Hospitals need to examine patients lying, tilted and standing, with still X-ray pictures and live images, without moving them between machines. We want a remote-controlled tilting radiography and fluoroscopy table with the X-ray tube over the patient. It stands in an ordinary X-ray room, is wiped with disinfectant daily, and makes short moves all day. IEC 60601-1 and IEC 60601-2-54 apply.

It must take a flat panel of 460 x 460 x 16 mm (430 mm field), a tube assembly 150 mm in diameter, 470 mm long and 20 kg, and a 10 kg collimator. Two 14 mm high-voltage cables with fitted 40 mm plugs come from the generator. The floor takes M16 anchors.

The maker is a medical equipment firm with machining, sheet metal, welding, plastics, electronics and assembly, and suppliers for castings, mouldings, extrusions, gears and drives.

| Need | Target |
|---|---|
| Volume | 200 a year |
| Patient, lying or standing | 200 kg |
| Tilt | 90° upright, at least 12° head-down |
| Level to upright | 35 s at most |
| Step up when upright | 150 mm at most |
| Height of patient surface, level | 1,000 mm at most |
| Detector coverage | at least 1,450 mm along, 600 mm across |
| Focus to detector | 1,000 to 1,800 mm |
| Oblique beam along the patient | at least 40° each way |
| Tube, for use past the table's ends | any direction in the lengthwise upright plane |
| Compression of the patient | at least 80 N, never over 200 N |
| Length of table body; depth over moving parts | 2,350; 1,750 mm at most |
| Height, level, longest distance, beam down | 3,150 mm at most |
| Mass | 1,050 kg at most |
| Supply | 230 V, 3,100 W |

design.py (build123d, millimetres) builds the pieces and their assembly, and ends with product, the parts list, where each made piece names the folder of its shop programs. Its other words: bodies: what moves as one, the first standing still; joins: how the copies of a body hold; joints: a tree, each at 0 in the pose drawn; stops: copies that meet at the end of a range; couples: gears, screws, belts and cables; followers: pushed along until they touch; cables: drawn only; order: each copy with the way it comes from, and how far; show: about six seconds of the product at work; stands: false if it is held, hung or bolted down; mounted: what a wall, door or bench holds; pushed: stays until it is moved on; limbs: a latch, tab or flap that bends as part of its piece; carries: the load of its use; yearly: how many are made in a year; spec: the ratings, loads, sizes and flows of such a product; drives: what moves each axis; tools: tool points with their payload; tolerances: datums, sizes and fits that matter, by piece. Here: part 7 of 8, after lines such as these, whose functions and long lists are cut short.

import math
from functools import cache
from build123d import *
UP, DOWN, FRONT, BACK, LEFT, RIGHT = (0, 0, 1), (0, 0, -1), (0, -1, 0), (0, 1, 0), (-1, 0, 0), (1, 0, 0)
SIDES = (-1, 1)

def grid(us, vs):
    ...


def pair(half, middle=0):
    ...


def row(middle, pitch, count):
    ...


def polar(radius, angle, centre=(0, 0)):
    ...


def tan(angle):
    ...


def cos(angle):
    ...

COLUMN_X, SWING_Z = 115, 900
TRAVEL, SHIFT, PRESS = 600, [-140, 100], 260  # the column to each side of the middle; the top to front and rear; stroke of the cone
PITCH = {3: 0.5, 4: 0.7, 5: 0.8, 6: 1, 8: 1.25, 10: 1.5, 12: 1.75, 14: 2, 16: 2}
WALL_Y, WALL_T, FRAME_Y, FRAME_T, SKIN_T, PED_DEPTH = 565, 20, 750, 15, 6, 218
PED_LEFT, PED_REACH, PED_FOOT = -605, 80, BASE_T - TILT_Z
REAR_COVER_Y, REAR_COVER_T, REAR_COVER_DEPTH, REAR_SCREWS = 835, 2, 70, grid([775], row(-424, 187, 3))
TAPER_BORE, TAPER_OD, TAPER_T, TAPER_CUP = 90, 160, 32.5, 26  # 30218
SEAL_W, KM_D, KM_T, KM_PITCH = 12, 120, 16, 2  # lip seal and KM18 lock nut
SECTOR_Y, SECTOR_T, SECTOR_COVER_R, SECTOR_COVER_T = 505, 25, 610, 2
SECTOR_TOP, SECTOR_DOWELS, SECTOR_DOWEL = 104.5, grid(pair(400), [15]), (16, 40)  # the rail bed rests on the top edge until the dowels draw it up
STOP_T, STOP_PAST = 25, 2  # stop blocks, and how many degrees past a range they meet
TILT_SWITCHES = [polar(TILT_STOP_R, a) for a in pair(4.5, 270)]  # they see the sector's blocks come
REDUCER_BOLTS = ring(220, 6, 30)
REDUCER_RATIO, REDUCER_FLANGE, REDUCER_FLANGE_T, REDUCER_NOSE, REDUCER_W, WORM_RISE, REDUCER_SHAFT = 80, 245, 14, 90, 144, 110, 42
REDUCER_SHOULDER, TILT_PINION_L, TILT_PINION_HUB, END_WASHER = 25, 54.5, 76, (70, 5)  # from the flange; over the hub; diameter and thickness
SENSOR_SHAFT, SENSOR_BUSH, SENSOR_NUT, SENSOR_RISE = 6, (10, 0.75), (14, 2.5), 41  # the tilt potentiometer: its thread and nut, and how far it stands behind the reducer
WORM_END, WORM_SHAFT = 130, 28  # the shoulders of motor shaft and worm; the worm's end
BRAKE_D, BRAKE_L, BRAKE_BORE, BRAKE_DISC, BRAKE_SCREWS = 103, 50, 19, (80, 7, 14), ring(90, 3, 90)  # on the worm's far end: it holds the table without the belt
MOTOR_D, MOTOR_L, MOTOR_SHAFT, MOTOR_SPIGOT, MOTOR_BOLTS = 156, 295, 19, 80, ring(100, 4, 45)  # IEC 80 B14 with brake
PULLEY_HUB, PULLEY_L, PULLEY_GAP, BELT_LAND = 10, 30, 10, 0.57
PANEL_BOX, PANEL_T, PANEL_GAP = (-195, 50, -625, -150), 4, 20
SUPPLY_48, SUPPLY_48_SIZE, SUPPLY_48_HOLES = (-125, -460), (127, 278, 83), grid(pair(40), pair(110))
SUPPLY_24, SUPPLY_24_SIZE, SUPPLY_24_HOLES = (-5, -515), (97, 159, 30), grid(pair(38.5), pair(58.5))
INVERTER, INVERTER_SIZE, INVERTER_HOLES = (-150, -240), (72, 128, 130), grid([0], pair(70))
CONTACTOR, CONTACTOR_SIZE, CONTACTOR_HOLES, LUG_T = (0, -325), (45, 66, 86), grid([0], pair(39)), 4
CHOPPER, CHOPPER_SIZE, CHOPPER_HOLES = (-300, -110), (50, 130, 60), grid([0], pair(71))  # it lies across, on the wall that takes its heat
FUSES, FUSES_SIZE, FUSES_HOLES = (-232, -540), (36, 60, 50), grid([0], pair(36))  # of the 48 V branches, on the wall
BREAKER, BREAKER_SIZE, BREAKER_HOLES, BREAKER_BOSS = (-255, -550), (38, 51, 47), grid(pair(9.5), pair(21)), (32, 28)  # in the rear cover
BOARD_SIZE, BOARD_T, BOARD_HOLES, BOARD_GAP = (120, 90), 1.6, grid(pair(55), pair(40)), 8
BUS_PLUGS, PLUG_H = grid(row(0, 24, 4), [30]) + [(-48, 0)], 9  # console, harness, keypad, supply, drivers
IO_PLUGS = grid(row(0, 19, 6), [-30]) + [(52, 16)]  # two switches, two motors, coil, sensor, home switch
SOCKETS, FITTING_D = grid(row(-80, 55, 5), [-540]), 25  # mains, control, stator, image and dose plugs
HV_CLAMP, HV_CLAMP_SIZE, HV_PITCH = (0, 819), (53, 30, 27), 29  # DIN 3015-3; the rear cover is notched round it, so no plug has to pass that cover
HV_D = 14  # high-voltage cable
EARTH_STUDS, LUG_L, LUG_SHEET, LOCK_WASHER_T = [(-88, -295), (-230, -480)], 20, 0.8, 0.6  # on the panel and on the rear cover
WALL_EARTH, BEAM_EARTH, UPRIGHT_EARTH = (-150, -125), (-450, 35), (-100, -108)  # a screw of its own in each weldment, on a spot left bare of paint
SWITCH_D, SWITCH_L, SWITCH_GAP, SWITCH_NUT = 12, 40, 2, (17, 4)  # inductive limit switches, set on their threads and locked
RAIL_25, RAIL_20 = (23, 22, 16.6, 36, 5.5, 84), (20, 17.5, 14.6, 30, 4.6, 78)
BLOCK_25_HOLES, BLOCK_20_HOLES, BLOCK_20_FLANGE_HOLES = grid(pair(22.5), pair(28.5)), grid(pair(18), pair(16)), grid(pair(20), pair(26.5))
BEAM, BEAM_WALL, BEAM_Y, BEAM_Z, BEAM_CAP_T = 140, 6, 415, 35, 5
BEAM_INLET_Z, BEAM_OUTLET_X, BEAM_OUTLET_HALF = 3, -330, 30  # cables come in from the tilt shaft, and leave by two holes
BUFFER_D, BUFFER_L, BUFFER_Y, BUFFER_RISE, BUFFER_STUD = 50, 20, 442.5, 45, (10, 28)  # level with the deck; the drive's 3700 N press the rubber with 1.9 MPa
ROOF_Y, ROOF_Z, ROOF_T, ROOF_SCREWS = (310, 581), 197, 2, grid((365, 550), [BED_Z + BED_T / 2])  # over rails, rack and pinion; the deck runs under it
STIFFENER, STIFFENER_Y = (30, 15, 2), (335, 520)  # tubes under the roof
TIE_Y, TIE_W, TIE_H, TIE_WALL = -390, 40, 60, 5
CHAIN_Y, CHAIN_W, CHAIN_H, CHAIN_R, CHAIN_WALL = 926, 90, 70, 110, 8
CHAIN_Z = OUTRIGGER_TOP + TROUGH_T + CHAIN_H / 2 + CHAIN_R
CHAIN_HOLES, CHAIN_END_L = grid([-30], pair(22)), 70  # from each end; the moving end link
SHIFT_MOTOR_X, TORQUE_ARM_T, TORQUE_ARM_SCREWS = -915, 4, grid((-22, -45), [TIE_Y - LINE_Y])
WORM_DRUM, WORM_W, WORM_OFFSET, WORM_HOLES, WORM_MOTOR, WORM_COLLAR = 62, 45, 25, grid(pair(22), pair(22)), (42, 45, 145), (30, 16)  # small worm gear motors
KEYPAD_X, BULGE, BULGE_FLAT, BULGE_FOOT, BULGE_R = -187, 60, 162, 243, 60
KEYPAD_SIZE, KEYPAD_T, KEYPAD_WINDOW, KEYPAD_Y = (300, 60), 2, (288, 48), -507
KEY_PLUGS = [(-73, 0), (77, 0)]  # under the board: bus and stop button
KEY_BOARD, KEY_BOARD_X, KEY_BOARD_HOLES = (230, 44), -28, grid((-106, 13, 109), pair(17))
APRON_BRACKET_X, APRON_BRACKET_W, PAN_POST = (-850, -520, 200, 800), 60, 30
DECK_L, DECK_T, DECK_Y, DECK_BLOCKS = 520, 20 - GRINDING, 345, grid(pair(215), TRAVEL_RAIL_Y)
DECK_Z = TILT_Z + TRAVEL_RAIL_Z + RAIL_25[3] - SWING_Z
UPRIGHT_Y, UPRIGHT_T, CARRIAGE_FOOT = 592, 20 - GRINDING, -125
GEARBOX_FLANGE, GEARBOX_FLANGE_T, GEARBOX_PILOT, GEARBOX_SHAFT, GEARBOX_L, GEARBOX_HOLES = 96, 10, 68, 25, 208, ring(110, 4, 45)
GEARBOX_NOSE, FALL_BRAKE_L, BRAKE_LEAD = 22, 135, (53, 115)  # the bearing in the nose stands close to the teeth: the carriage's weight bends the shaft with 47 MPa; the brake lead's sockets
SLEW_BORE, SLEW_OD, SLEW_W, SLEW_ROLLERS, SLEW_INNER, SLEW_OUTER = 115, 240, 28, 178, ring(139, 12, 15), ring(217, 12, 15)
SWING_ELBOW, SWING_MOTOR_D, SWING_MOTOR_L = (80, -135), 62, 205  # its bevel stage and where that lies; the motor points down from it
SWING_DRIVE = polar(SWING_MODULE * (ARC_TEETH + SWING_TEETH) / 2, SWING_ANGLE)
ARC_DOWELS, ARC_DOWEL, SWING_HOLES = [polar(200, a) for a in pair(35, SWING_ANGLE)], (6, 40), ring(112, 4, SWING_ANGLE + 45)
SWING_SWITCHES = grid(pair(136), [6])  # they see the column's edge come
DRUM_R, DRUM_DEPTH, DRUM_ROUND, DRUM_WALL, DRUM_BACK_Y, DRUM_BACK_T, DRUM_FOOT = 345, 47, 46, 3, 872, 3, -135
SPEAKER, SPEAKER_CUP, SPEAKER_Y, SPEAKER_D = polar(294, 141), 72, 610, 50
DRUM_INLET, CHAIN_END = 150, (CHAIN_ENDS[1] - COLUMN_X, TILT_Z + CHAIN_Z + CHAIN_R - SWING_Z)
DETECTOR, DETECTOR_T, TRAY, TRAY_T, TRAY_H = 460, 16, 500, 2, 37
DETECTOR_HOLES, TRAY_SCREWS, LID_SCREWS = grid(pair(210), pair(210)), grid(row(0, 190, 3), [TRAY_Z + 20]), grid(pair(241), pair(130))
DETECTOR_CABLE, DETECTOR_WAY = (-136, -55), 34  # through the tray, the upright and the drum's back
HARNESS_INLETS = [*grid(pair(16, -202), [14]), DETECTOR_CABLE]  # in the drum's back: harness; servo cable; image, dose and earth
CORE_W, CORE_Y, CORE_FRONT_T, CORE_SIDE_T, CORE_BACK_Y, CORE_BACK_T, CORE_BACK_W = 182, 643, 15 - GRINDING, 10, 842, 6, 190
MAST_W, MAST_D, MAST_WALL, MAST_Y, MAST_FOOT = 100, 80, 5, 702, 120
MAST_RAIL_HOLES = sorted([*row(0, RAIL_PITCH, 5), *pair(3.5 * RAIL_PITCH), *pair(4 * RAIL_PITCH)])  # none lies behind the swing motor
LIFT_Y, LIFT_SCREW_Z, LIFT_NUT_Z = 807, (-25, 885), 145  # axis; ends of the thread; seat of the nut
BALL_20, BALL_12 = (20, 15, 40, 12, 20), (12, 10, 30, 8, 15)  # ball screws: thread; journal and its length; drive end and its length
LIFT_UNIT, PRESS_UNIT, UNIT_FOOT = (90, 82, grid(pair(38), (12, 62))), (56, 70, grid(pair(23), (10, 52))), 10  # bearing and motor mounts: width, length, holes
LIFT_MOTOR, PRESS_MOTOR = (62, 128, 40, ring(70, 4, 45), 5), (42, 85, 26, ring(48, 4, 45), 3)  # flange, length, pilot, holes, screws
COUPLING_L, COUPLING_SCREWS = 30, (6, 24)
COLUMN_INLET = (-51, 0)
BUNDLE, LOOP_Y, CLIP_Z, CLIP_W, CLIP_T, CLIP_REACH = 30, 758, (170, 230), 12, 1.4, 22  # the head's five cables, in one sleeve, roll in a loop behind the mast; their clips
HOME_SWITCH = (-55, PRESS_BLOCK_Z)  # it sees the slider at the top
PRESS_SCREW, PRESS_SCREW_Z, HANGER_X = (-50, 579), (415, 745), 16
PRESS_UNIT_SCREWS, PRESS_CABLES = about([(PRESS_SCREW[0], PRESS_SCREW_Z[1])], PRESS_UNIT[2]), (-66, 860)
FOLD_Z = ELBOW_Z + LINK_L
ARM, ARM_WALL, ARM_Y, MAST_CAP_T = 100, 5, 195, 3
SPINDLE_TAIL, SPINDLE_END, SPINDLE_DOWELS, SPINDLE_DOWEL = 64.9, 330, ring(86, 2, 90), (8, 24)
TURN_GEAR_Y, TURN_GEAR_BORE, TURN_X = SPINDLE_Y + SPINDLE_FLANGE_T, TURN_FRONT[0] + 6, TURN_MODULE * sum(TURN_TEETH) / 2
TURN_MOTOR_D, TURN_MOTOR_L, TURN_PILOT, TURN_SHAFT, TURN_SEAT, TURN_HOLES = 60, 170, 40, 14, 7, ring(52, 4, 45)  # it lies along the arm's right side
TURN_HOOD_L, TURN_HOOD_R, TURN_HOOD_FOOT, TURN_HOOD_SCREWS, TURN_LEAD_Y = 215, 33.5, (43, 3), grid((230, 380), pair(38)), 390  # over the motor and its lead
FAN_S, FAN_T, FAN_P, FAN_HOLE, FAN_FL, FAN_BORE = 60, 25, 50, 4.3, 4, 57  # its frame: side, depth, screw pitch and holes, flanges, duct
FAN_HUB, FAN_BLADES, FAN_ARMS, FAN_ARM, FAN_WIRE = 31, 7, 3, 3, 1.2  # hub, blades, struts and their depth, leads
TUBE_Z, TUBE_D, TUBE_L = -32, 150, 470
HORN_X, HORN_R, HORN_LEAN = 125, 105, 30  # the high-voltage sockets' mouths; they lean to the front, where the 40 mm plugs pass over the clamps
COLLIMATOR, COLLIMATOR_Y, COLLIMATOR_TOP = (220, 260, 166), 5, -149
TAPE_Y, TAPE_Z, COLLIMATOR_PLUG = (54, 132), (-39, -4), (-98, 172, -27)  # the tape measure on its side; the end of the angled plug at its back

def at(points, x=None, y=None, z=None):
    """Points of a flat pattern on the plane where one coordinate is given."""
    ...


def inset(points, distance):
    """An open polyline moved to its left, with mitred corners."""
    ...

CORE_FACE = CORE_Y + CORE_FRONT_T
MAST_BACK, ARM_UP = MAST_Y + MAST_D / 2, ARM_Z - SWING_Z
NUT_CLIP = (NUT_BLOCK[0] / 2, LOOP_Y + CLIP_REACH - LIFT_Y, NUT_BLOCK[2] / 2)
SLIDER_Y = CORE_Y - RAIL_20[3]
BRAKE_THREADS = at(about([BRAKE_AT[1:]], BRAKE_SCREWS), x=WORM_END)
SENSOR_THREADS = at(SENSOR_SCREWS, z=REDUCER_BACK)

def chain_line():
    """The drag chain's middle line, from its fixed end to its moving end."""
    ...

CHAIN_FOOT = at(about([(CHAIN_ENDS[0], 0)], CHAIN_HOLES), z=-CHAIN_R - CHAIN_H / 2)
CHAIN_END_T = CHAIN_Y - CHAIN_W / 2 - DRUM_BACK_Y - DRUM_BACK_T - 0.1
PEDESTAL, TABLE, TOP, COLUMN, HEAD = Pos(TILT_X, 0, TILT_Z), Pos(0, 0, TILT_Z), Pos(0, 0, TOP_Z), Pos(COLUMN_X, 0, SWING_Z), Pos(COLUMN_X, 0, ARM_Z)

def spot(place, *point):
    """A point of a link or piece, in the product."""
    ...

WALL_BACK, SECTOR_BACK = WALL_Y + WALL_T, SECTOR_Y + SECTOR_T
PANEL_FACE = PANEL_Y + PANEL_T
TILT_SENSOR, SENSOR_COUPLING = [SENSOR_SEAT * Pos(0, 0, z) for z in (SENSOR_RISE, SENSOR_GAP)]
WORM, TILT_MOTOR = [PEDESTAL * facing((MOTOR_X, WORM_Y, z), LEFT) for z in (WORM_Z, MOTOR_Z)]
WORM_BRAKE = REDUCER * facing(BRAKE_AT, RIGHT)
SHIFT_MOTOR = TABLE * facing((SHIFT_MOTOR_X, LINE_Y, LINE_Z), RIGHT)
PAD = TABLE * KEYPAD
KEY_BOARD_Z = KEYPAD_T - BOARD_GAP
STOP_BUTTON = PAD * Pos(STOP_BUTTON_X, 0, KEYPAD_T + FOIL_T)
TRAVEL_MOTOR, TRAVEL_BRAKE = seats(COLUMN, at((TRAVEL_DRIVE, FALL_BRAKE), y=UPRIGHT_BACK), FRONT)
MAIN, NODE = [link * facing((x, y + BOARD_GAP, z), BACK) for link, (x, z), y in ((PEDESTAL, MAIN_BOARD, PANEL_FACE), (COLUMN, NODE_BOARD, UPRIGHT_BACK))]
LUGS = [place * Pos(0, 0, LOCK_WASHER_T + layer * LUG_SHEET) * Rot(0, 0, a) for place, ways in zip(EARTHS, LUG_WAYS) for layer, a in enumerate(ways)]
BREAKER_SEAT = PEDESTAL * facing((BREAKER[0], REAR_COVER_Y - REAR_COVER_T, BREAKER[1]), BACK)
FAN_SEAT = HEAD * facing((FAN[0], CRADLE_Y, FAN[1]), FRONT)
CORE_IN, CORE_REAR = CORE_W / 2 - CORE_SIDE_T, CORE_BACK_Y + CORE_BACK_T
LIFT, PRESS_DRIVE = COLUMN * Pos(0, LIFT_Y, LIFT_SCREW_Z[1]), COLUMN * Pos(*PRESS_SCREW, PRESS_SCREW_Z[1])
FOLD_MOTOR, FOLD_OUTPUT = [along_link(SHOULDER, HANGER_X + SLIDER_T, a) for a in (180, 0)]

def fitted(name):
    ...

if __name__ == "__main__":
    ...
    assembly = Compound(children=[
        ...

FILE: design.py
        *fitted("Cap screw M16x35"),  # Cap screw M16x35
        *fitted("Countersunk screw M4x20"),  # Countersunk screw M4x20
        *fitted("Countersunk screw M5x12"),  # Countersunk screw M5x12
        *fitted("Countersunk screw M5x20"),  # Countersunk screw M5x20
        *fitted("Countersunk screw M6x12"),  # Countersunk screw M6x12
        *fitted("Countersunk screw M6x16"),  # Countersunk screw M6x16
        *fitted("Countersunk screw M6x20"),  # Countersunk screw M6x20
        *fitted("Countersunk screw M8x30"),  # Countersunk screw M8x30
        *fitted("Countersunk screw M8x35"),  # Countersunk screw M8x35
        *fitted("Countersunk screw M8x40"),  # Countersunk screw M8x40
        *fitted("Countersunk screw M10x40"),  # Countersunk screw M10x40
        *fitted("Countersunk screw M12x45"),  # Countersunk screw M12x45
        *fitted("Cover screw M4x8"),  # Cover screw M4x8
        *fitted("Cover screw M4x12"),  # Cover screw M4x12
        *fitted("Cover screw M4x16"),  # Cover screw M4x16
        *fitted("Cover screw M4x40"),  # Cover screw M4x40
        *fitted("Cover screw M5x8"),  # Cover screw M5x8
        *fitted("Cover screw M5x30"),  # Cover screw M5x30
        *fitted("Cover screw M8x10"),  # Cover screw M8x10
        *fitted("Set screw M4x6"),  # Set screw M4x6
        *fitted("Set screw M6x8"),  # Set screw M6x8
        *fitted("Set screw M6x20"),  # Set screw M6x20
    ])


# ======== The product

STEEL, SHEET, C45, GEAR_STEEL = "mild steel S235", "steel DC01", "steel C45", "alloy steel 42CrMo4"
ALUMINIUM, SHEET_ALUMINIUM, EXTRUSION = "aluminium 6061-T6", "aluminium 5052-H32", "aluminium 6063-T6"
WHITE, FRAME_GREY, DARK, WHITE_ABS, GREY_ABS = "#f0f1f4 paint", "#8d9096 paint", "#55565c paint", "#f0f1f4 plastic", "#75777e plastic"
ZINC, BLACKENED, BRIGHT, GROUND = "zinc steel", "blackened steel", "bright steel", "ground steel"

REDUCER_NAME = f"worm gear reducer size 110, {REDUCER_RATIO}:1, 620 N m, with output flange and sensor stub"
TILT_MOTOR_NAME = "three-phase brake motor IEC 80 B14, 230 V, 1100 W, 1400 rpm, spring brake 10 N m"
WORM_BRAKE_NAME = "spring-applied brake 8 N m, 24 V 25 W, bore 19, with friction flange"
TRAVEL_MOTOR_NAME = "servo gear motor 48 V 750 W, 64:1, 130 N m, shaft 25 for 6 kN radial, with brake, absolute encoder and a driver for a second brake and encoder"
FALL_BRAKE_NAME = "spring-applied brake 10 N m, 48 V 20 W, with encoder, on a planetary gearhead 16:1, 160 N m, shaft 25 for 6 kN radial"
TURN_MOTOR_NAME = "servo gear motor 48 V 50 W, 256:1, 15 N m, shaft 14 for 1 kN radial, with driver, brake and absolute encoder"
SWING_MOTOR_NAME = "right-angle servo gear motor 48 V 400 W, 360:1, 350 N m, shaft 35 for 10 kN radial, with driver, brake and absolute encoder"
LIFT_MOTOR_NAME = "servo gear motor 48 V 200 W, 4:1, 2.4 N m, with driver, brake and absolute encoder"
SHIFT_MOTOR_NAME = "self-locking worm gear motor 24 V 60 W, 13 rpm, 20 N m, hollow shaft 16, with absolute encoder"
FOLD_MOTOR_NAME = "self-locking worm gear motor 24 V 30 W, 3 rpm, 20 N m, shaft 14 with journal 20, with absolute encoder"
PRESS_MOTOR_NAME = "DC motor 24 V 25 W, 3000 rpm, 0.08 N m, with encoder and brake"
TRAVEL_GUIDE, SHIFT_GUIDE = "profile rail and carriages 25, flanged, 1800 long, 26.5 kN", "profile rail and carriages 20, 698 long, 17.8 kN"
MAST_GUIDE, PRESS_GUIDE = "profile rail and carriages 20, flanged, tapped from below, 1078 long, 17.8 kN", "profile rail and carriage 20, 338 long, 17.8 kN"
LIFT_SCREW_NAME, PRESS_SCREW_NAME = "ball screw and nut 20 x 5 with flanged safety nut, thread 910 long, keyed end, 15.2 kN", "ball screw and nut 12 x 4, thread 330 long, 8.8 kN"
LIFT_SUPPORT_NAME, PRESS_SUPPORT_NAME = [f"motor bracket with paired angular contact bearings for a {size[1]} mm journal" for size in (BALL_20, BALL_12)]
SLEW_NAME = "crossed roller bearing with bolt holes 115 x 240 x 28, sealed"
FAN_NAME = "axial fan 60 x 60 x 25, 24 V, 38 m3/h"
CHAIN_NAME = "enclosed plastic drag chain 74 x 54, radius 110, with steel end brackets"
STOP_NAME, COLLIMATOR_NAME = "mushroom stop switch for a 16 mm hole, red, latching, with protective collar and panel seal IP65, two breaking contacts 24 V 3 A", "X-ray collimator 150 kV with field lamp, inclinometer and CAN, 24 V 40 W"


def made(name, material, finish, **more):
    return {"folder": name.lower().replace(" ", "_"), "material": material, "finish": finish, **more}


def bought(name, finish=None, grams=None, threads=None, **more):
    return {key: value for key, value in {"bought": name, "finish": finish, "grams": grams, "threads": threads, **more}.items() if value}


def tapped(d, points, way, depth, pitch=None):
    return [{"male": False, "d": d, "pitch": pitch or PITCH[d], "from": list(p), "to": [v - depth * w for v, w in zip(p, way)]} for p in points]


def stud(d, start, end, pitch=None):
    return [{"male": True, "d": d, "pitch": pitch or PITCH[d], "from": [0, 0, start], "to": [0, 0, end]}]


def dowel(size):
    return bought("ISO2338 %dx%d" % size)


def socket(poles):
    return bought(f"circular panel connector M25, {poles}, keyed", "nickel", 45, stud(FITTING_D, 0, -9, 1.5))


def standoff_threads(d, long, stud_l):
    return stud(d, 0, -stud_l) + tapped(d, [(0, 0, long)], UP, min(2 * d, long - 1))


def journal_thread(screw):
    return stud(screw[1], screw[2] - 12, screw[2], 1)


def coupling_threads(bore):
    return tapped(4, at(grid([0], COUPLING_SCREWS), y=-1.25 * bore), FRONT, 0.75 * bore)


def joined(how, one, *others):
    return [[one, other, how] for other in others]


def paired(how, these, those):
    return [[a, b, how] for a, b in zip(these, those)]


def joint(name, kind, on, moves, place, axis, span=None, **more):
    return {"name": name, "type": kind, "on": on, "moves": moves, "at": spot(place), "axis": list(axis), **({"range": list(span)} if span else {}), **more}


def rotor(name, on, place, axis):
    return joint(name, "hinge", on, name, place, axis)


def stop(name, value, *between):
    return {"joint": name, "at": value, "between": list(between)}


def couple(follows, leader, ratio, *between, **more):
    return {"follows": follows, "drive": leader, "ratio": ratio, "between": list(between), **more}


def motor_drive(name, fixed, moving, rated, peak, speed, brake=True):
    return {"joint": name, "by": [fixed + "-1", moving + "-1"], "rated": rated, "peak": peak, "speed": speed, "brake": brake}


def turns_per_mm(module, teeth):
    """Degrees of a pinion for each millimetre of its rack."""
    return 360 / (math.pi * module * teeth)


TRAVEL_RANGE = [-TRAVEL - COLUMN_X, TRAVEL - COLUMN_X]
LEAF_LIFT = 8  # degrees that draw a latch pin out of the rail

def cable(d, *runs, finish="black rubber"):
    """A cable by the corners of its way, in runs of (body, frame, points); it bends at three diameters."""
    corners = [(body, (frame * Pos(*p)).position) for body, frame, points in runs for p in points]
    ways = [(b - a).normalized() for (_, a), (_, b) in zip(corners, corners[1:])]
    through = [(*corners[0], ways[0])]
    for (body, p), a, b in zip(corners[1:], ways, ways[1:]):
        back = 3 * d * tan(a.get_angle(b) / 2)
        through += [(body, p - a * back, a), (body, p + b * back, b)] if back > 1 else [(body, p, a)]
    through.append((*corners[-1], ways[-1]))
    return {"d": d, "finish": finish, "through": [[body, [round(v, 1) for v in p], [round(v, 3) for v in way]] for body, p, way in through]}


def plug(board, point, lead):
    """From a plug on a control board, straight out."""
    return "base" if board is MAIN else "carriage", board, [(*point, BOARD_T + z) for z in (PLUG_H, PLUG_H + lead)]


def arriving(run):
    return run[0], run[1], run[2][::-1]


def inside(*points):
    return "base", PEDESTAL, points


def terminal(point, y):
    """From a terminal in the pedestal, straight out to y."""
    return inside(point, (point[0], y, point[2]))


def earth_lug(k, body="base"):
    return body, LUGS[k], [(x, 0, 2.8) for x in (LUG_L + 18, LUG_L - 5)]


def breaker(u, v):
    """From a terminal on the breaker's back."""
    return "base", BREAKER_SEAT, [(u, v, -BREAKER_SIZE[2] - z) for z in (0, 45)]


def riser(z):
    """The depth at which a cable rises behind the hub, to lie at that height in the tilt shaft."""
    return 811 + 0.9 * z


def through_shaft(x, z, y):
    """Up behind the hub, through the hollow tilt shaft, and along the beam at y."""
    return [inside((x, riser(z), -150 - 2 * z), (x, riser(z), z), (x, WALL_Y + PED_DEPTH - 20, z)), ("table", PEDESTAL, [(x, SECTOR_Y, z), (x, y, z)])]


def through_beam_back(x, z, y, depth):
    """The cables of each half of the shaft leave by a hole of their own."""
    outlet = BEAM_OUTLET_X - x - math.copysign(BEAM_OUTLET_HALF - 10, x)
    return [*through_shaft(x, z, y), ("table", TABLE, [(outlet, y, BEAM_Z + z), (outlet, depth, BEAM_Z + z)])]


def through_chain(x, z, y, lane, layer=0):
    """Out of the beam's back and round the drag chain, in its lane."""
    return [*through_beam_back(x, z, y, CHAIN_Y + lane), ("table", TABLE * Pos(0, CHAIN_Y + lane, CHAIN_Z), [(u, 0, v) for u, v in inset(chain_line(), layer)])]


def through_beam_front(x, z, y):
    return [*through_shaft(x, z, y), ("table", TABLE, [(BEAM_OUTLET_X + x / 3, y, BEAM_Z), (BEAM_OUTLET_X + x / 3, 280, BEAM_Z)])]


def from_socket(k, z):
    """From a socket in the rear cover to a riser."""
    return terminal((SOCKETS[k][0], REAR_COVER_Y - 9, SOCKETS[k][1]), riser(z))


def up_the_mast(u, v, x, z, end=SPINDLE_END + 30):
    """Through the clips and round the loop, at (u, v) in the bundle; into the mast's open foot, and along the arm as far as end, at (x, z) from its axis."""
    left, right, y = BUNDLE_X[0] - v, BUNDLE_X[1] + v, LOOP_Y + u
    arch = [polar((right - left) / 2 / cos(15), a, ((left + right) / 2, LOOP_Z)) for a in range(165, 0, -30)]
    foot, depth = (2 * x - 15, MAST_Y - 15 - z), MAST_FOOT - 55 - v
    return [("column", COLUMN, at([(left, CLIP_Z[0] - 20), *arch], y=y)),
            ("mast", COLUMN, [(right, y, LIFT_NUT_Z + 60), (right, y, depth), (*foot, depth), (*foot, MAST_FOOT + 300), (x, MAST_Y - z, ARM_UP - 150), (x, MAST_Y - z, ARM_UP + z), (x, end, ARM_UP + z)])]


def from_chain(u, v, lane):
    """From the chain's moving end through the drum's back and the column's."""
    x = COLUMN_INLET[0] - 5 - v
    return [("carriage", COLUMN, [(x, CHAIN_Y + lane, u)]), ("column", COLUMN, [(x, LOOP_Y + u, u)])]


def high_voltage(side, y, lane):
    (x, clamp_y), z, horn = HV_CLAMP, PED_FOOT + HV_CLAMP_SIZE[2] / 2, polar(HORN_R, 90 + HORN_LEAN, (0, TUBE_Z))
    x, u = x + side * HV_PITCH / 2, side * HV_D / 2
    return cable(HV_D, inside((x, clamp_y + 110, z), (x, clamp_y - 61, z), (x, clamp_y - 61, -420)), *through_chain(side * 8, 10, y, lane), *from_chain(u, 3, lane), *up_the_mast(u, 3, side * 7.5, 5),
                 ("head", HEAD, [(side * 7.5, 100, 5), (side * 10, 40, 62), (side * 15, *horn), (side * (HORN_X + 15), *horn)]), finish="grey rubber")


def from_detector(u, v, start, end):
    """Out of the tray, down onto the deck under the roof's stiffeners, and through the upright as far as end."""
    x, z, low = DETECTOR_CABLE[0] + u, DETECTOR_CABLE[1] + v, DECK_Z + DECK_T + 4
    return "carriage", COLUMN, [(x, start, z), (x, TRAY / 2 + 20, z), (x + u, ROOF_Y[0] - 5, low), (x + u, STIFFENER_Y[1] + 30, low), (x, UPRIGHT_Y - 5, z), (x, end, z)]


def into_column(y, z):
    """A slack loop from the carriage to the window in the column's side."""
    return [("carriage", COLUMN, [(-190, y, z + 50)]), ("column", COLUMN, [(-130, y, z)])]


def to_compression(d, point, x, y, z, *rest):
    """Under the mast's foot, and up behind the core's front to the height z."""
    return cable(d, plug(NODE, point, 70), *into_column(y, -40), ("column", COLUMN, [(x, y, -40), (x, CORE_FACE + 7, -40), (x, CORE_FACE + 7, z)]), *rest)


BUNDLE_X, LOOP_Z = [x + BUNDLE / 2 + CLIP_T for x in (-CORE_IN, NUT_CLIP[0])], 523
PRESS_LEADS_Z, UPPER_LAYER = PRESS_CABLES[1] + 3, 17  # the second layer of cables in the drag chain
MAINS_IN, CONTROL_IN = [(x, REAR_COVER_Y - 9, z) for x, z in SOCKETS[:2]]
SERVO_AT, SUPPLY_AT = [[(x + u, PANEL_FACE + size[2] / 2, z + 8 - size[1] / 2) for u in pair(25)] for (x, z), size in ((SUPPLY_48, SUPPLY_48_SIZE), (SUPPLY_24, SUPPLY_24_SIZE))]
INVERTER_AT, CONTACTOR_AT = [[(x + u, PANEL_FACE + size[2] - 20, z + v) for v in pair(size[1] / 2 - 9) for u in row(0, size[0] / 3, 3)] for (x, z), size in ((INVERTER, INVERTER_SIZE), (CONTACTOR, CONTACTOR_SIZE))]
CHOPPER_AT = (CHOPPER[0] + CHOPPER_SIZE[1] / 2 - 9, WALL_BACK + CHOPPER_SIZE[2] - 20, CHOPPER[1])
FUSES_AT = [(FUSES[0], WALL_BACK + FUSES_SIZE[2] - 20, z) for z in pair(FUSES_SIZE[1] / 2 - 9, FUSES[1])]
SERVO_SOCKET, SWING_SOCKET = -GEARBOX_L + 55, (SWING_DRIVE[0] - SWING_MOTOR_D / 2 - 7, CORE_FACE - SWING_ELBOW[1], SWING_DRIVE[1] - SWING_MOTOR_L + 40)
KEY_BOARD_UNDER = PAD * Pos(KEY_BOARD_X, 0, KEY_BOARD_Z - BOARD_T)
BRAKE_LEAD_WAY = at([(0, -BRAKE_LEAD[1]), (0, -18), (-52, -18)], x=BRAKE_LEAD[0])  # from its socket, and down under the swing bearing

# Rails:
#   230 V 16 A from the generator cabinet: mains socket > two-pole breaker > contactor > inverter (tilt motor 4.7 A, and its brake by the inverter's relay) and 48 V supply; breaker > 24 V supply
#   Earth: mains socket > rear cover > panel > pedestal > beam and carriage; the column by the earth cores of its servo cables, the tube by that of the stator cable and by the high-voltage screens
#   48 V 31 A: fuse block > servo cable; its 25 A pair (4 mm2) > travel gear motor (16 A) > fall brake (0.4 A), its 15 A pair (1.5 mm2) > turn gear motor (1.2 A) and swing gear motor (8 A) > lift gear motor (4 A)
#     Each has its driver, brake and absolute encoder, and listens to the CAN bus; the chopper takes what a sinking load feeds back
#     The fall brake is open only while the carriage is driven; it closes, as the motor's own does, when their two encoders disagree or pass 150 mm/s. Each brake is tried alone at switching on
#   24 V 8.3 A, fused on the main board: 4 A harness > carriage board > flat panel, collimator > fan; 2.5 A keypad; 1 A console, sensors and stop loop; 5 A stop rail
#   Stop loop, 17 mA: the console's stop contact and the table's two lie in series, and hold the main board's two relays in. The relays' contacts, also in series, feed the stop rail:
#     the contactor's coil, the worm brake and all motor bridges, so that either button or a broken wire cuts every drive and the brakes close; the top shifts only while the cone's motors rest
#   Main board: shift motor (2.5 A) and absolute encoder, worm brake (1 A), contactor coil, two tilt switches, tilt sensor, CAN to inverter and console
#   Carriage board: press motor (1.1 A), its brake, encoder and home switch, fold motor (1.3 A) and absolute encoder, two swing switches, speaker, CAN and stop rail to the servo drivers
#   Imaging, in cables of its own that touch no board: +75 kV and -75 kV from the generator > tube; stator socket > tube (three stator cores, 220 V 7 A from the generator's starter, two for the thermal switch, earth);
#     flat panel > image socket (Gigabit Ethernet and exposure signals); ion chamber > dose socket (its supply, field choice and the ramp that ends the exposure)
CABLES = [
    high_voltage(-1, 412, 10), high_voltage(1, 396, 27),
    cable(8, from_socket(2, -16), *through_chain(-12, -16, 440, 20, UPPER_LAYER), *from_chain(4, -8.5, 20), *up_the_mast(4, -8.5, 5, -9), ("head", HEAD, [(5, y, -9) for y in (100, 72)])),
    cable(7, from_socket(3, -16), *through_chain(12, -16, 424, -3, UPPER_LAYER), ("carriage", COLUMN, [(DETECTOR_CABLE[0] - 3.5, CHAIN_Y - 3, z) for z in (CHAIN_END[1] + UPPER_LAYER, DETECTOR_CABLE[1] - 3.5)]),
          arriving(from_detector(-3.5, -3.5, DETECTOR / 2, DRUM_BACK_Y - 20)), finish="blue rubber"),
    cable(5, from_socket(4, -5), *through_chain(20, -5, 398, -20, UPPER_LAYER), ("carriage", COLUMN, [(DETECTOR_CABLE[0], CHAIN_Y - 20, z) for z in (CHAIN_END[1] + UPPER_LAYER, DETECTOR_CABLE[1] + 4)]),
          arriving(from_detector(0, 4, TRAY / 2 - TRAY_T, DRUM_BACK_Y - 20)), finish="grey rubber"),
    # In the pedestal
    cable(8, terminal(MAINS_IN, 741), arriving(breaker(0, 15))),
    cable(10, breaker(-8, -15), arriving(terminal(CONTACTOR_AT[0], 741))),
    cable(6, breaker(8, -15), arriving(terminal(SUPPLY_AT[0], 705))),
    cable(4, terminal(MAINS_IN, 800), inside((-192, 800, -480)), earth_lug(2), finish="green rubber"),
    cable(4, arriving(earth_lug(3)), inside((-211, 790, -447), (-54, 705, -311)), earth_lug(0), finish="green rubber"),
    cable(4, arriving(earth_lug(1)), inside((-54, 700, -279), (-112, 700, -125)), earth_lug(4), finish="green rubber"),
    cable(8, terminal(SERVO_AT[1], 778), inside((-185, 778, -200), (-185, 730, -110)), arriving(terminal(CHOPPER_AT, 730)), finish="orange rubber"),
    cable(10, terminal(SERVO_AT[1], 715), arriving(terminal(FUSES_AT[0], 715)), finish="orange rubber"),
    cable(4, ("base", WORM_BRAKE, [(0, -BRAKE_D / 2 - y, BRAKE_L - 15) for y in (0, 35)]), arriving(plug(MAIN, IO_PLUGS[3], 130))),
    cable(8, terminal(CONTACTOR_AT[3], 752), arriving(terminal(INVERTER_AT[2], 752))),
    cable(8, terminal(CONTACTOR_AT[4], 725), arriving(terminal(SERVO_AT[0], 725))),

    cable(10, terminal(INVERTER_AT[0], 768), ("base", TILT_MOTOR, [(99, 0, -200), (99, 0, -140)])),
    cable(6, terminal(SUPPLY_AT[1], 700), inside((45, 700, -400), (45, 700, -290)), arriving(plug(MAIN, BUS_PLUGS[3], 72))),
    cable(8, terminal(CONTROL_IN, 735), inside((-70, 735, -400)), arriving(plug(MAIN, BUS_PLUGS[0], 85))),
    cable(5, terminal(INVERTER_AT[5], 742), arriving(plug(MAIN, BUS_PLUGS[4], 115))),
    cable(4, terminal(CONTACTOR_AT[5], 712), arriving(plug(MAIN, IO_PLUGS[4], 85))),
    cable(4, ("base", TILT_SENSOR, [(10, 0, 22), (10, 0, 38)]), inside((-200, 800, -350)), arriving(plug(MAIN, IO_PLUGS[5], 105))),
    *[cable(4, terminal((x, SECTOR_BACK + STOP_T + SWITCH_GAP + SWITCH_L, z), 660), inside((x, 660, -280)), arriving(plug(MAIN, point, 33))) for (x, z), point in zip(TILT_SWITCHES, IO_PLUGS)],
    # To the table
    cable(4, arriving(earth_lug(5)), inside((-150, 805, -87)), *through_beam_back(21, 8, 382, 520), ("table", TABLE, [(BEAM_EARTH[0] + 38, 520, BEAM_Z)]), earth_lug(7, "table"), finish="green rubber"),
    cable(7, plug(MAIN, IO_PLUGS[2], 160), *through_beam_front(-13, 20, 378), ("table", TABLE, [(BEAM_OUTLET_X - 100, 200, 2 * BEAM_Z), (SHIFT_MOTOR_X + WORM_W / 2, 0, 2 * BEAM_Z)]),
          ("table", SHIFT_MOTOR, [(WORM_MOTOR[2] + x, -WORM_OFFSET, WORM_W / 2) for x in (50, 0)])),
    cable(6, plug(MAIN, BUS_PLUGS[2], 170), *through_beam_front(13, 20, 370), ("table", TABLE, [(KEYPAD_X - 100, 150, 14), (KEYPAD_X - 100, TIE_Y - 50, 14)]),
          ("table", KEY_BOARD_UNDER, [(*KEY_PLUGS[0], -z) for z in (40, PLUG_H)])),
    cable(4, ("table", KEY_BOARD_UNDER, [(*KEY_PLUGS[1], -z) for z in (PLUG_H, 42)]), ("table", STOP_BUTTON, [(0, 0, -51), (0, 0, -28)])),
    # To the carriage
    cable(4, arriving(earth_lug(6)), inside((-181, 805, -103)), *through_chain(-21, 8, 462, -34.5),
          ("carriage", COLUMN, [(-238, CHAIN_Y - 34.5, z) for z in (CHAIN_END[1], DETECTOR_CABLE[1] - 3)] + [(DETECTOR_CABLE[0] + 4, y, DETECTOR_CABLE[1] - 3) for y in (CHAIN_Y - 34.5, 840)] + [(-138, 760, UPRIGHT_EARTH[1])]),
          earth_lug(8, "carriage"), finish="green rubber"),
    cable(12, terminal(FUSES_AT[1], 768), inside((-90, 790, -400)), *through_chain(-7, -4, 428, -8), ("carriage", COLUMN, [(HARNESS_INLETS[1][0], y, HARNESS_INLETS[1][1]) for y in (CHAIN_Y - 8, 850)]),
          ("carriage", TRAVEL_MOTOR, [(7, y, SERVO_SOCKET - 8) for y in (90, 47)]), finish="orange rubber"),
    cable(11, plug(MAIN, BUS_PLUGS[1], 150), *through_chain(7, -4, 412, -26), ("carriage", COLUMN, [(HARNESS_INLETS[0][0], y, HARNESS_INLETS[0][1]) for y in (CHAIN_Y - 26, 800)]),
          arriving(plug(NODE, BUS_PLUGS[1], 60))),
    cable(6, from_detector(3.5, -3.5, DETECTOR / 2, 668), arriving(plug(NODE, BUS_PLUGS[3], 37))),
    cable(5, plug(NODE, BUS_PLUGS[4], 80), ("carriage", TRAVEL_MOTOR, [(7, y, SERVO_SOCKET + 8) for y in (90, 47)])),
    cable(5, ("carriage", TRAVEL_MOTOR, BRAKE_LEAD_WAY), arriving(("carriage", TRAVEL_BRAKE, BRAKE_LEAD_WAY))),
    *[cable(3, ("carriage", COLUMN, [(x, CORE_Y - SWITCH_GAP - SWITCH_L, z), (x, UPRIGHT_Y - 2, z), *[(DETECTOR_CABLE[0] + 7 * s, y, DETECTOR_CABLE[1] + 7) for y in (UPRIGHT_Y - 2, 650)], (-160, 650, -12)]),
            arriving(plug(NODE, point, 22))) for s, (x, z), point in zip(SIDES, SWING_SWITCHES, IO_PLUGS)],
    cable(3, ("carriage", COLUMN, [(SPEAKER[0], y, SPEAKER[1]) for y in (SPEAKER_Y + 16, CORE_Y - 3)]), arriving(plug(NODE, IO_PLUGS[5], 9.4))),
    # To the column and the head
    cable(8, ("carriage", TRAVEL_MOTOR, [(-7, y, SERVO_SOCKET + 8) for y in (47, 125)]), ("column", COLUMN, [(-130, 780, -45), (66, 780, -45)] + [(x, SWING_SOCKET[1] - 7, SWING_SOCKET[2]) for x in (66, SWING_SOCKET[0])]), finish="orange rubber"),
    cable(8, ("column", COLUMN, [(x, SWING_SOCKET[1] + 7, SWING_SOCKET[2]) for x in (SWING_SOCKET[0], 70)] + [(x, LIFT_Y, 1050) for x in (70, 0.425 * LIFT_MOTOR[0])]), finish="orange rubber"),
    to_compression(5, IO_PLUGS[3], -70, 782, PRESS_LEADS_Z, ("column", COLUMN, [(-70, 622, PRESS_LEADS_Z)]), ("column", PRESS_DRIVE, [(-8, 16, PRESS_LEADS_Z - PRESS_SCREW_Z[1])])),
    to_compression(3, IO_PLUGS[4], -75, 775, PRESS_LEADS_Z, ("column", COLUMN, [(-75, 615, PRESS_LEADS_Z)]), ("column", PRESS_DRIVE, [(-16, 9, PRESS_LEADS_Z - PRESS_SCREW_Z[1])])),
    to_compression(3, IO_PLUGS[6], HOME_SWITCH[0], 796, HOME_SWITCH[1], ("column", COLUMN, at([HOME_SWITCH], y=SLIDER_Y + SWITCH_GAP + SWITCH_L))),
    to_compression(5, IO_PLUGS[2], -63, 790, PRESS_LEADS_Z, ("column", COLUMN, [(-63, 620, PRESS_LEADS_Z), (72, 620, PRESS_LEADS_Z), (72, 597, 800), (72, 597, FOLD_Z), (40, 597, FOLD_Z)]),
                   ("slider", COLUMN, [(40, 597, FOLD_Z + 180)]), ("slider", FOLD_MOTOR, [(WORM_MOTOR[2] + x, -WORM_OFFSET, WORM_W / 2) for x in (35, 0)])),
    cable(7, ("carriage", TRAVEL_MOTOR, [(-7, y, SERVO_SOCKET - 8) for y in (47, 166)]), ("column", COLUMN, [(x, LOOP_Y + 8, -15) for x in (-130, BUNDLE_X[0] - 11.5)]), *up_the_mast(0, 11.5, 0, -19, TURN_LEAD_Y + 60),
          ("mast", HEAD, [(15, TURN_LEAD_Y, 0), (TURN_X, TURN_LEAD_Y, 0), (TURN_X, ARM_Y + TURN_MOTOR_L, 0)]), finish="orange rubber"),
    cable(8, plug(NODE, BUS_PLUGS[2], 110), *into_column(790, 50), ("column", COLUMN, [(BUNDLE_X[0] + 8.5, 790, 50)]), *up_the_mast(-4, -8.5, -5, -9),
          ("head", HEAD, [(-5, 95, -9), (-5, 95, -100), (COLLIMATOR_PLUG[0] + 3, COLLIMATOR_PLUG[1] - 9, COLLIMATOR_TOP + COLLIMATOR_PLUG[2] + 6)]), finish="grey rubber"),
    cable(3, ("head", HEAD, [(100, 100, COLLIMATOR_TOP), (100, 100, -70)]), ("head", FAN_SEAT, [(0, -FAN_S / 2 - y, z) for y, z in ((35, 4), (12, FAN_WIRE / 2))]))]

product = {
    "name": "Tilting radiography and fluoroscopy table",
    "yearly": 200,
    "pieces": {
        "Base plate": made("Base plate", STEEL, DARK),
        "Pedestal wall": made("Pedestal wall", STEEL, DARK),
        "Pedestal arch": made("Pedestal arch", STEEL, DARK),
        "Pedestal roof": made("Pedestal roof", STEEL, DARK),
        "Pedestal side": made("Pedestal side", STEEL, DARK),
        "Tilt hub": made("Tilt hub", STEEL, DARK),
        "Rear cover": made("Rear cover", SHEET, DARK),
        "Motor bracket": made("Motor bracket", STEEL, ZINC),
        "Electrics panel": made("Electrics panel", STEEL, ZINC),
        "Tilt stop": made("Tilt stop", C45, BLACKENED),
        "Pinion guard": made("Pinion guard", "ABS", "#7d7e80 plastic"),
        "Guard block": made("Guard block", STEEL, DARK),
        "Brake chopper": bought("brake chopper with resistor, clamps at 54 V, 100 W mean, 1000 W peak, with thermal cut-out", "aluminium", 600),
        "Breaker": bought("two-pole circuit breaker and mains switch for panels, 250 V 16 A", "black plastic", 130, tapped(3, at(BREAKER_HOLES, z=0), UP, 6)),
        "Fuse block": bought("fuse holder for two 10 x 38 cartridges, 80 V DC, with fuses 25 A and 15 A", "light grey plastic", 130),
        "Twin clamp": bought("twin cable clamp DIN 3015-3 for 14 mm, polypropylene, with cover plate", "green plastic", 60, material="PP"),
        "Panel standoff": bought("hexagon standoff M5 x 20, male and female", ZINC, 8, standoff_threads(5, PANEL_GAP, 8)),
        "Servo supply": bought("enclosed power supply 230 V to 48 V, 1500 W, with fan and fuse", "aluminium", 3000, tapped(4, at(SUPPLY_48_HOLES, z=0), DOWN, 5)),
        "Control supply": bought("enclosed power supply 230 V to 24 V, 200 W, with fuse", "aluminium", 520, tapped(3, at(SUPPLY_24_HOLES, z=0), DOWN, 5)),
        "Inverter": bought("frequency inverter 230 V, 1100 W, 5.5 A, with brake relay and CAN", "grey plastic", 1100),
        "Contactor": bought("contactor 25 A, coil 24 V DC", "light grey plastic", 480),
        "Board standoff": bought("hexagon standoff M3 x 8, male and female", "brass", 2, standoff_threads(3, BOARD_GAP, 6)),
        "Control board": made("Control board", "FR4", "green plastic"),
        "Limit switch": bought("inductive proximity sensor M12 x 1, 24 V, 4 mm, normally closed", "nickel", 25, stud(SWITCH_D, 0, -SWITCH_L, 1)),
        "Switch nut": bought("lock nut M12 x 1 for sensors, 17 across, 4 high", "nickel", 4.6, tapped(SWITCH_D, [(0, 0, SWITCH_NUT[1])], UP, SWITCH_NUT[1], 1)),
        "Mains socket": socket("2 poles and earth, 250 V 20 A"),
        "Control socket": socket("19 poles"),
        "Stator socket": socket("6 poles and earth, 400 V 10 A"),
        "Image socket": socket("shielded, 8 poles for Gigabit Ethernet and 4 for the exposure signals"),
        "Dose socket": socket("shielded, 9 poles"),
        "Fitting nut": bought("lock nut M25 x 1.5 for glands", "nickel", 14, tapped(FITTING_D, [(0, 0, 6)], UP, 6, 1.5)),
        "Earth stud": bought("STUD M5x15"),
        "Earth lock washer": bought("serrated lock washer DIN 6798 M5", ZINC, 0.3),
        "Earth lug": bought("crimp ring terminal M5 for 2.5 mm2, tinned copper", "tin", 0.9),
        "Earth nut": bought("ISO4032 M5"),
        "Reducer case": bought(REDUCER_NAME, "grey paint", 20000, tapped(12, at(REDUCER_BOLTS, z=0), UP, REDUCER_FLANGE_T) + tapped(5, SENSOR_THREADS, DOWN, 10) + tapped(5, BRAKE_THREADS, RIGHT, 12)),
        "Reducer output": bought(REDUCER_NAME, BRIGHT, 11000, tapped(16, [(0, 0, REDUCER_SHOULDER + TILT_PINION_L - 0.5)], UP, 36)),
        "Reducer worm": bought(REDUCER_NAME, BRIGHT, 1900),
        "Worm brake": bought(WORM_BRAKE_NAME, "black paint", 1500),
        "Worm brake rotor": bought(WORM_BRAKE_NAME, "aluminium", 130),
        "Tilt sensor": bought("five-turn potentiometer 10 k, angle sensor", "blue plastic", 30, stud(SENSOR_BUSH[0], 0, -8, SENSOR_BUSH[1])),
        "Tilt sensor shaft": bought("five-turn potentiometer 10 k, angle sensor", BRIGHT, 9),
        "Sensor bracket": made("Sensor bracket", SHEET, ZINC),
        "Sensor coupling": bought("flexible beam coupling 15 x 30, bores 6, with set screws, 0.5 N m", "aluminium", 11, coupling_threads(SENSOR_SHAFT)),
        "Sensor nut": bought("lock nut M10 x 0.75 for potentiometers, 14 across, 2.5 high", "nickel", 1.9, tapped(SENSOR_BUSH[0], [(0, 0, SENSOR_NUT[1])], UP, SENSOR_NUT[1], SENSOR_BUSH[1])),
        "Tilt motor": bought(TILT_MOTOR_NAME, "grey paint", 11500, tapped(6, at(MOTOR_BOLTS, z=0), UP, 12)),
        "Tilt rotor": bought(TILT_MOTOR_NAME, BRIGHT, 3000),
        "Motor pulley": bought("timing pulley HTD 5M, 32 teeth, 15 mm belt, bore 19, keyway", "aluminium", 105, tapped(6, [(0, MOTOR_SHAFT / 2 + 8, PULLEY_HUB / 2)], BACK, 8)),
        "Worm pulley": bought("timing pulley HTD 5M, 72 teeth, 15 mm belt, bore 28, keyway", "aluminium", 530, tapped(6, [(0, WORM_SHAFT / 2 + 8, PULLEY_HUB / 2)], BACK, 8)),
        "Tilt belt": bought("timing belt round-tooth 5 mm, 15 wide, endless, 600 long, 120 teeth", "black rubber", 31, material="rubber", flexible=True),
        "Tilt pinion": made("Tilt pinion", GEAR_STEEL, BLACKENED),
        "End washer": made("End washer", STEEL, ZINC),
        "Taper cup": bought("taper roller bearing 30218, 90 x 160 x 32.5", GROUND, 825),
        "Taper cone": bought("taper roller bearing 30218, 90 x 160 x 32.5", GROUND, 1675),
        "Shaft seal": bought("rotary shaft seal 110 x 160 x 12, type A, NBR", "black rubber", 150, material="rubber NBR"),
        "Tilt lock nut": bought("self-locking shaft nut KMK 18, M90 x 2", BRIGHT, 560, tapped(TAPER_BORE, [(0, 0, KM_T)], UP, KM_T, KM_PITCH)),
        "Tilt shaft": made("Tilt shaft", C45, BRIGHT),
        "Sector": made("Sector", GEAR_STEEL, BLACKENED),
        "Sector cover": made("Sector cover", SHEET, DARK),
        "Sector standoff": bought("STANDOFF M5x10"),
        "Sector dowel": dowel(SECTOR_DOWEL),
        "Beam": made("Beam", STEEL, FRAME_GREY),
        "Beam cap": made("Beam cap", STEEL, FRAME_GREY),
        "Sector pad": made("Sector pad", STEEL, FRAME_GREY),
        "Rail bed": made("Rail bed", STEEL, FRAME_GREY),
        "Cross arm": made("Cross arm", STEEL, FRAME_GREY),
        "Tie": made("Tie", STEEL, FRAME_GREY),
        "Shift stop": made("Shift stop", STEEL, FRAME_GREY),
        "Apron rib": made("Apron rib", STEEL, FRAME_GREY),
        "Pan bearer": made("Pan bearer", STEEL, FRAME_GREY),
        "Drive roof": made("Drive roof", SHEET, WHITE),
        "Roof stiffener": made("Roof stiffener", STEEL, WHITE),
        "Outrigger": made("Outrigger", STEEL, FRAME_GREY),
        "Chain trough": made("Chain trough", STEEL, FRAME_GREY),
        "Buffer plate": made("Buffer plate", STEEL, FRAME_GREY),
        "Buffer": bought("rubber buffer 50 x 20 with stud M10 x 28", "black rubber", 95, stud(BUFFER_STUD[0], 0, -BUFFER_STUD[1]), material="rubber"),
        "Travel rail": bought(TRAVEL_GUIDE, GROUND, 5800),
        "Travel block": bought(TRAVEL_GUIDE, GROUND, 590, tapped(8, at(BLOCK_25_HOLES, z=RAIL_25[3]), UP, 14)),
        "Travel rack": made("Travel rack", C45, BLACKENED),
        "Drag chain": bought(CHAIN_NAME, "#d9dcdc plastic", 2900, tapped(5, CHAIN_FOOT, DOWN, CHAIN_WALL), material="PA6"),
        "Beam grommet": bought("push-in cable grommet for a 22 mm hole in 6 mm plate", "black rubber", 1.4, material="rubber"),
        "Large grommet": bought("push-in cable grommet for a 50 mm hole in 6 mm plate", "black rubber", 5, material="rubber"),
        "Column grommet": bought("push-in cable grommet for a 60 mm hole in 6 mm plate", "black rubber", 5, material="rubber"),
        "Tray grommet": bought("push-in cable grommet for a 22 mm hole in 2 mm sheet", "black rubber", 0.8, material="rubber"),
        "Drum grommet": bought("push-in cable grommet for a 22 mm hole in 3 mm sheet", "black rubber", 1, material="rubber"),
        "Shift rail": bought(SHIFT_GUIDE, GROUND, 1540),
        "Shift block": bought(SHIFT_GUIDE, GROUND, 300, tapped(5, at(BLOCK_20_HOLES, z=RAIL_20[3]), UP, 6)),
        "Line shaft": made("Line shaft", C45, BRIGHT),
        "Shift pinion": made("Shift pinion", C45, BLACKENED),
        "Spring pin": bought("slotted spring pin ISO 8752 5 x 28, heavy duty", BLACKENED, 2.6, material="spring steel"),
        "Shim pack": bought("shim washers DIN 988 16 x 22, pack of 0.2, 0.5 and 1 mm, 3 thick", BRIGHT, 4, material="steel"),
        "Line bush": bought("flanged sintered bush 16 x 22 x 15, flange 28 x 3", "bronze", 22),
        "Bush plate": made("Bush plate", ALUMINIUM, "aluminium"),
        "Shift guard": made("Shift guard", "ABS", "black plastic"),
        "Shift motor": bought(SHIFT_MOTOR_NAME, "grey paint", 1250, tapped(5, at(WORM_HOLES, z=0), DOWN, 10)),
        "Shift motor output": bought(SHIFT_MOTOR_NAME, BRIGHT, 230),
        "Torque arm": made("Torque arm", STEEL, ZINC),
        "Apron": made("Apron", "ABS", WHITE_ABS),
        "Front bumper": made("Front bumper", "ABS", GREY_ABS),
        "Apron bracket": made("Apron bracket", SHEET, ZINC),
        "Left end cover": made("Left end cover", SHEET, WHITE),
        "Right end cover": made("Right end cover", SHEET, WHITE),
        "End bumper": made("End bumper", "ABS", GREY_ABS),
        "Seam strip": made("Seam strip", "ABS", WHITE_ABS),
        "Pan standoff": bought("hexagon standoff M5 x 30, male and female", ZINC, 12, standoff_threads(5, PAN_POST, 8)),
        "Belly pan": made("Belly pan", "ABS", GREY_ABS),
        "Keypad plate": made("Keypad plate", SHEET_ALUMINIUM, "#9b9ea4 paint"),
        "Keypad foil": made("Keypad foil", "PET", "clear", flexible=True),
        "Keypad bezel": made("Keypad bezel", "ABS", WHITE_ABS),
        "Keypad standoff": bought("STANDOFF M3x8"),
        "Keypad board": made("Keypad board", "FR4", "green plastic"),
        "Key": bought("tactile key 12 x 12 with domed cap 13, 24 V 50 mA", "#7c8087 plastic", 1.5),
        "Stop button": bought(STOP_NAME, WHITE_ABS, 11, stud(16, -0.5, -9.5, 1)),
        "Stop button head": bought(STOP_NAME, "red plastic", 6),
        "Stop button nut": bought(STOP_NAME, "grey plastic", 1.5, tapped(16, [(0, 0, -KEYPAD_T)], UP, 4, 1)),
        "Stop button contacts": bought(STOP_NAME, "grey plastic", 5),
        "Top panel": bought("carbon fibre sandwich panel for X-ray tables, 12 thick, 0.6 mm aluminium equivalent", "#b4b5b9 plastic", 5600, material="carbon fibre"),
        "Top rail": made("Top rail", EXTRUSION, "anodised aluminium"),
        "Rail core": made("Rail core", STEEL, "grey paint"),
        "Top end": made("Top end", SHEET_ALUMINIUM, WHITE),
        "Top bar": made("Top bar", ALUMINIUM, "aluminium"),
        "Shift rack": made("Shift rack", C45, BLACKENED),
        "Head bar cover": made("Head bar cover", SHEET, WHITE),
        "Foot bar cover": made("Foot bar cover", SHEET, WHITE),
        "Footrest shoe": made("Footrest shoe", EXTRUSION, WHITE),
        "Footboard": made("Footboard", ALUMINIUM, WHITE),
        "Gusset": made("Gusset", ALUMINIUM, WHITE),
        "Tread": made("Tread", "rubber", "#2a282e rubber"),
        "Foot back": made("Foot back", "ABS", WHITE_ABS),
        "Latch leaf": made("Latch leaf", "stainless spring steel 301", "stainless steel", flexible=True),
        "Latch pin": made("Latch pin", "stainless steel 303", "stainless steel"),
        "Deck": made("Deck", STEEL, FRAME_GREY),
        "Deck wiper": made("Deck wiper", "acetal (POM)", "black plastic"),
        "Upright": made("Upright", STEEL, FRAME_GREY),
        "Detector fork": made("Detector fork", STEEL, FRAME_GREY),
        "Detector tray": made("Detector tray", SHEET, ZINC),
        "Detector guide": made("Detector guide", EXTRUSION, "aluminium"),
        "Detector lid": made("Detector lid", "ABS", "black plastic"),
        "Beam stop": bought("lead sheet 460 x 490 x 2, lacquered, with four holes", "grey paint", 5100, material="lead"),
        "Flat panel": bought("flat panel detector 460 x 460 x 16, caesium iodide, Gigabit Ethernet and exposure signals, 24 V 25 W", "black plastic", 4000, tapped(4, at(DETECTOR_HOLES, z=0), DOWN, 8)),
        "Ion chamber": bought("three-field ionisation chamber with preamplifier, 12 V from the generator", "light grey plastic", 900),
        "Grid": bought("anti-scatter grid 10:1, 230 lines an inch, focused at 1100, for 1000 to 1350", "aluminium", 2150),
        "Grid handle": made("Grid handle", "PETG", "black plastic"),
        "Magnet": bought("neodymium disc magnet 6 x 3, N42", "nickel", 0.64),
        "Travel motor": bought(TRAVEL_MOTOR_NAME, "black paint", 6600),
        "Travel motor output": bought(TRAVEL_MOTOR_NAME, BRIGHT, 720),
        "Fall brake": bought(FALL_BRAKE_NAME, "black paint", 4200),
        "Fall brake shaft": bought(FALL_BRAKE_NAME, BRIGHT, 720),
        "Travel pinion": made("Travel pinion", C45, BLACKENED),
        "Slew outer ring": bought(SLEW_NAME, GROUND, 3971),
        "Slew inner ring": bought(SLEW_NAME, GROUND, 2829, tapped(8, at(SLEW_INNER, z=SLEW_W), UP, SLEW_W)),
        "Swing arc": made("Swing arc", GEAR_STEEL, BLACKENED),
        "Arc dowel": dowel(ARC_DOWEL),
        "Swing stop": made("Swing stop", C45, BLACKENED),
        "Drum post": made("Drum post", ALUMINIUM, "aluminium"),
        "Drum back": made("Drum back", SHEET, WHITE),
        "Drum cheek": made("Drum cheek", SHEET, WHITE),
        "Front track": made("Front track", "ABS", WHITE_ABS),
        "Rear track": made("Rear track", "ABS", WHITE_ABS),
        "Shutter": made("Shutter", SHEET, WHITE),
        "Shutter catch": made("Shutter catch", SHEET, WHITE),
        "Chain end": bought(CHAIN_NAME, ZINC, 220, tapped(5, at(CHAIN_HOLES, z=0), DOWN, CHAIN_END_T), material="steel"),
        "Foot cover": made("Foot cover", "ABS", WHITE_ABS),
        "Cover spacer": bought("round spacer M4 x 4, bore 4.3, outside 8, nylon", "white plastic", 0.2),
        "Speaker cup": made("Speaker cup", "ABS", "#a9abb1 plastic"),
        "Speaker": bought("intercom loudspeaker, round 50, 16 deep, 8 ohm, 1 W", "black", 37),
        "Slew spigot": made("Slew spigot", C45, BLACKENED),
        "Core front": made("Core front", STEEL, FRAME_GREY),
        "Core side": made("Core side", STEEL, FRAME_GREY),
        "Right core side": made("Right core side", STEEL, FRAME_GREY),
        "Loop guide": made("Loop guide", STEEL, FRAME_GREY),
        "Drive plate": made("Drive plate", STEEL, ZINC),
        "Swing motor": bought(SWING_MOTOR_NAME, "black paint", 8500, tapped(8, at(SWING_HOLES, z=0), UP, 22)),
        "Swing motor output": bought(SWING_MOTOR_NAME, BRIGHT, 900),
        "Swing pinion": made("Swing pinion", GEAR_STEEL, BLACKENED),
        "Mast rail": bought(MAST_GUIDE, GROUND, 2380, tapped(6, at(grid(MAST_RAIL_HOLES, [0]), z=0), DOWN, 10)),
        "Mast block": bought(MAST_GUIDE, GROUND, 400),
        "Lift screw": bought(LIFT_SCREW_NAME, BRIGHT, 2150, journal_thread(BALL_20)),
        "Lift nut": bought(LIFT_SCREW_NAME, GROUND, 338),
        "Safety nut": bought(LIFT_SCREW_NAME, "bronze", 200),
        "Lift key": bought("parallel key DIN 6885 A 4 x 4 x 12", BRIGHT, 1.4),
        "Lift support": bought(LIFT_SUPPORT_NAME, "black paint", 750, tapped(LIFT_MOTOR[4], at(LIFT_MOTOR[3], z=LIFT_UNIT[1]), UP, 10) + tapped(6, at(LIFT_UNIT[2], y=CORE_BACK_Y - LIFT_Y), BACK, UNIT_FOOT)),
        "Lift support race": bought(LIFT_SUPPORT_NAME, GROUND, 60),
        "Lift lock nut": bought("bearing lock nut M15 x 1", BLACKENED, 14, tapped(BALL_20[1], [(0, 0, 9)], UP, 9, 1)),
        "Lift coupling": bought("fail-safe jaw coupling 30 x 30, steel hubs, bores 12 with keyways and set screws, 7 N m", BLACKENED, 110, coupling_threads(BALL_20[3])),
        "Lift motor": bought(LIFT_MOTOR_NAME, "black paint", 1900),
        "Lift motor shaft": bought(LIFT_MOTOR_NAME, BRIGHT, 55),
        "Tail block": bought("floating bearing block for a 15 mm journal", "black paint", 380),
        "Tail race": bought("floating bearing block for a 15 mm journal", GROUND, 17),
        "Cable clip": bought("nylon P-clip 30 mm, 12 wide, M5, black", "black plastic", 3),
        "Hood": made("Hood", SHEET, WHITE),
        "Column front": made("Column front", SHEET, WHITE),
        "Column back": made("Column back", SHEET, WHITE),
        "Column strip": made("Column strip", SHEET, WHITE),
        "Column cap": made("Column cap", SHEET_ALUMINIUM, WHITE),
        "Cup holder": made("Cup holder", "ABS", WHITE_ABS),
        "Clinch nut": bought("CLINCH M4"),
        "Press rail": bought(PRESS_GUIDE, GROUND, 750),
        "Press block": bought(PRESS_GUIDE, GROUND, 300, tapped(5, at(BLOCK_20_HOLES, z=RAIL_20[3]), UP, 6)),
        "Press screw": bought(PRESS_SCREW_NAME, BRIGHT, 290, journal_thread(BALL_12)),
        "Press nut": bought(PRESS_SCREW_NAME, GROUND, 110),
        "Press support": bought(PRESS_SUPPORT_NAME, "black paint", 330, tapped(PRESS_MOTOR[4], at(PRESS_MOTOR[3], z=PRESS_UNIT[1]), UP, 10)),
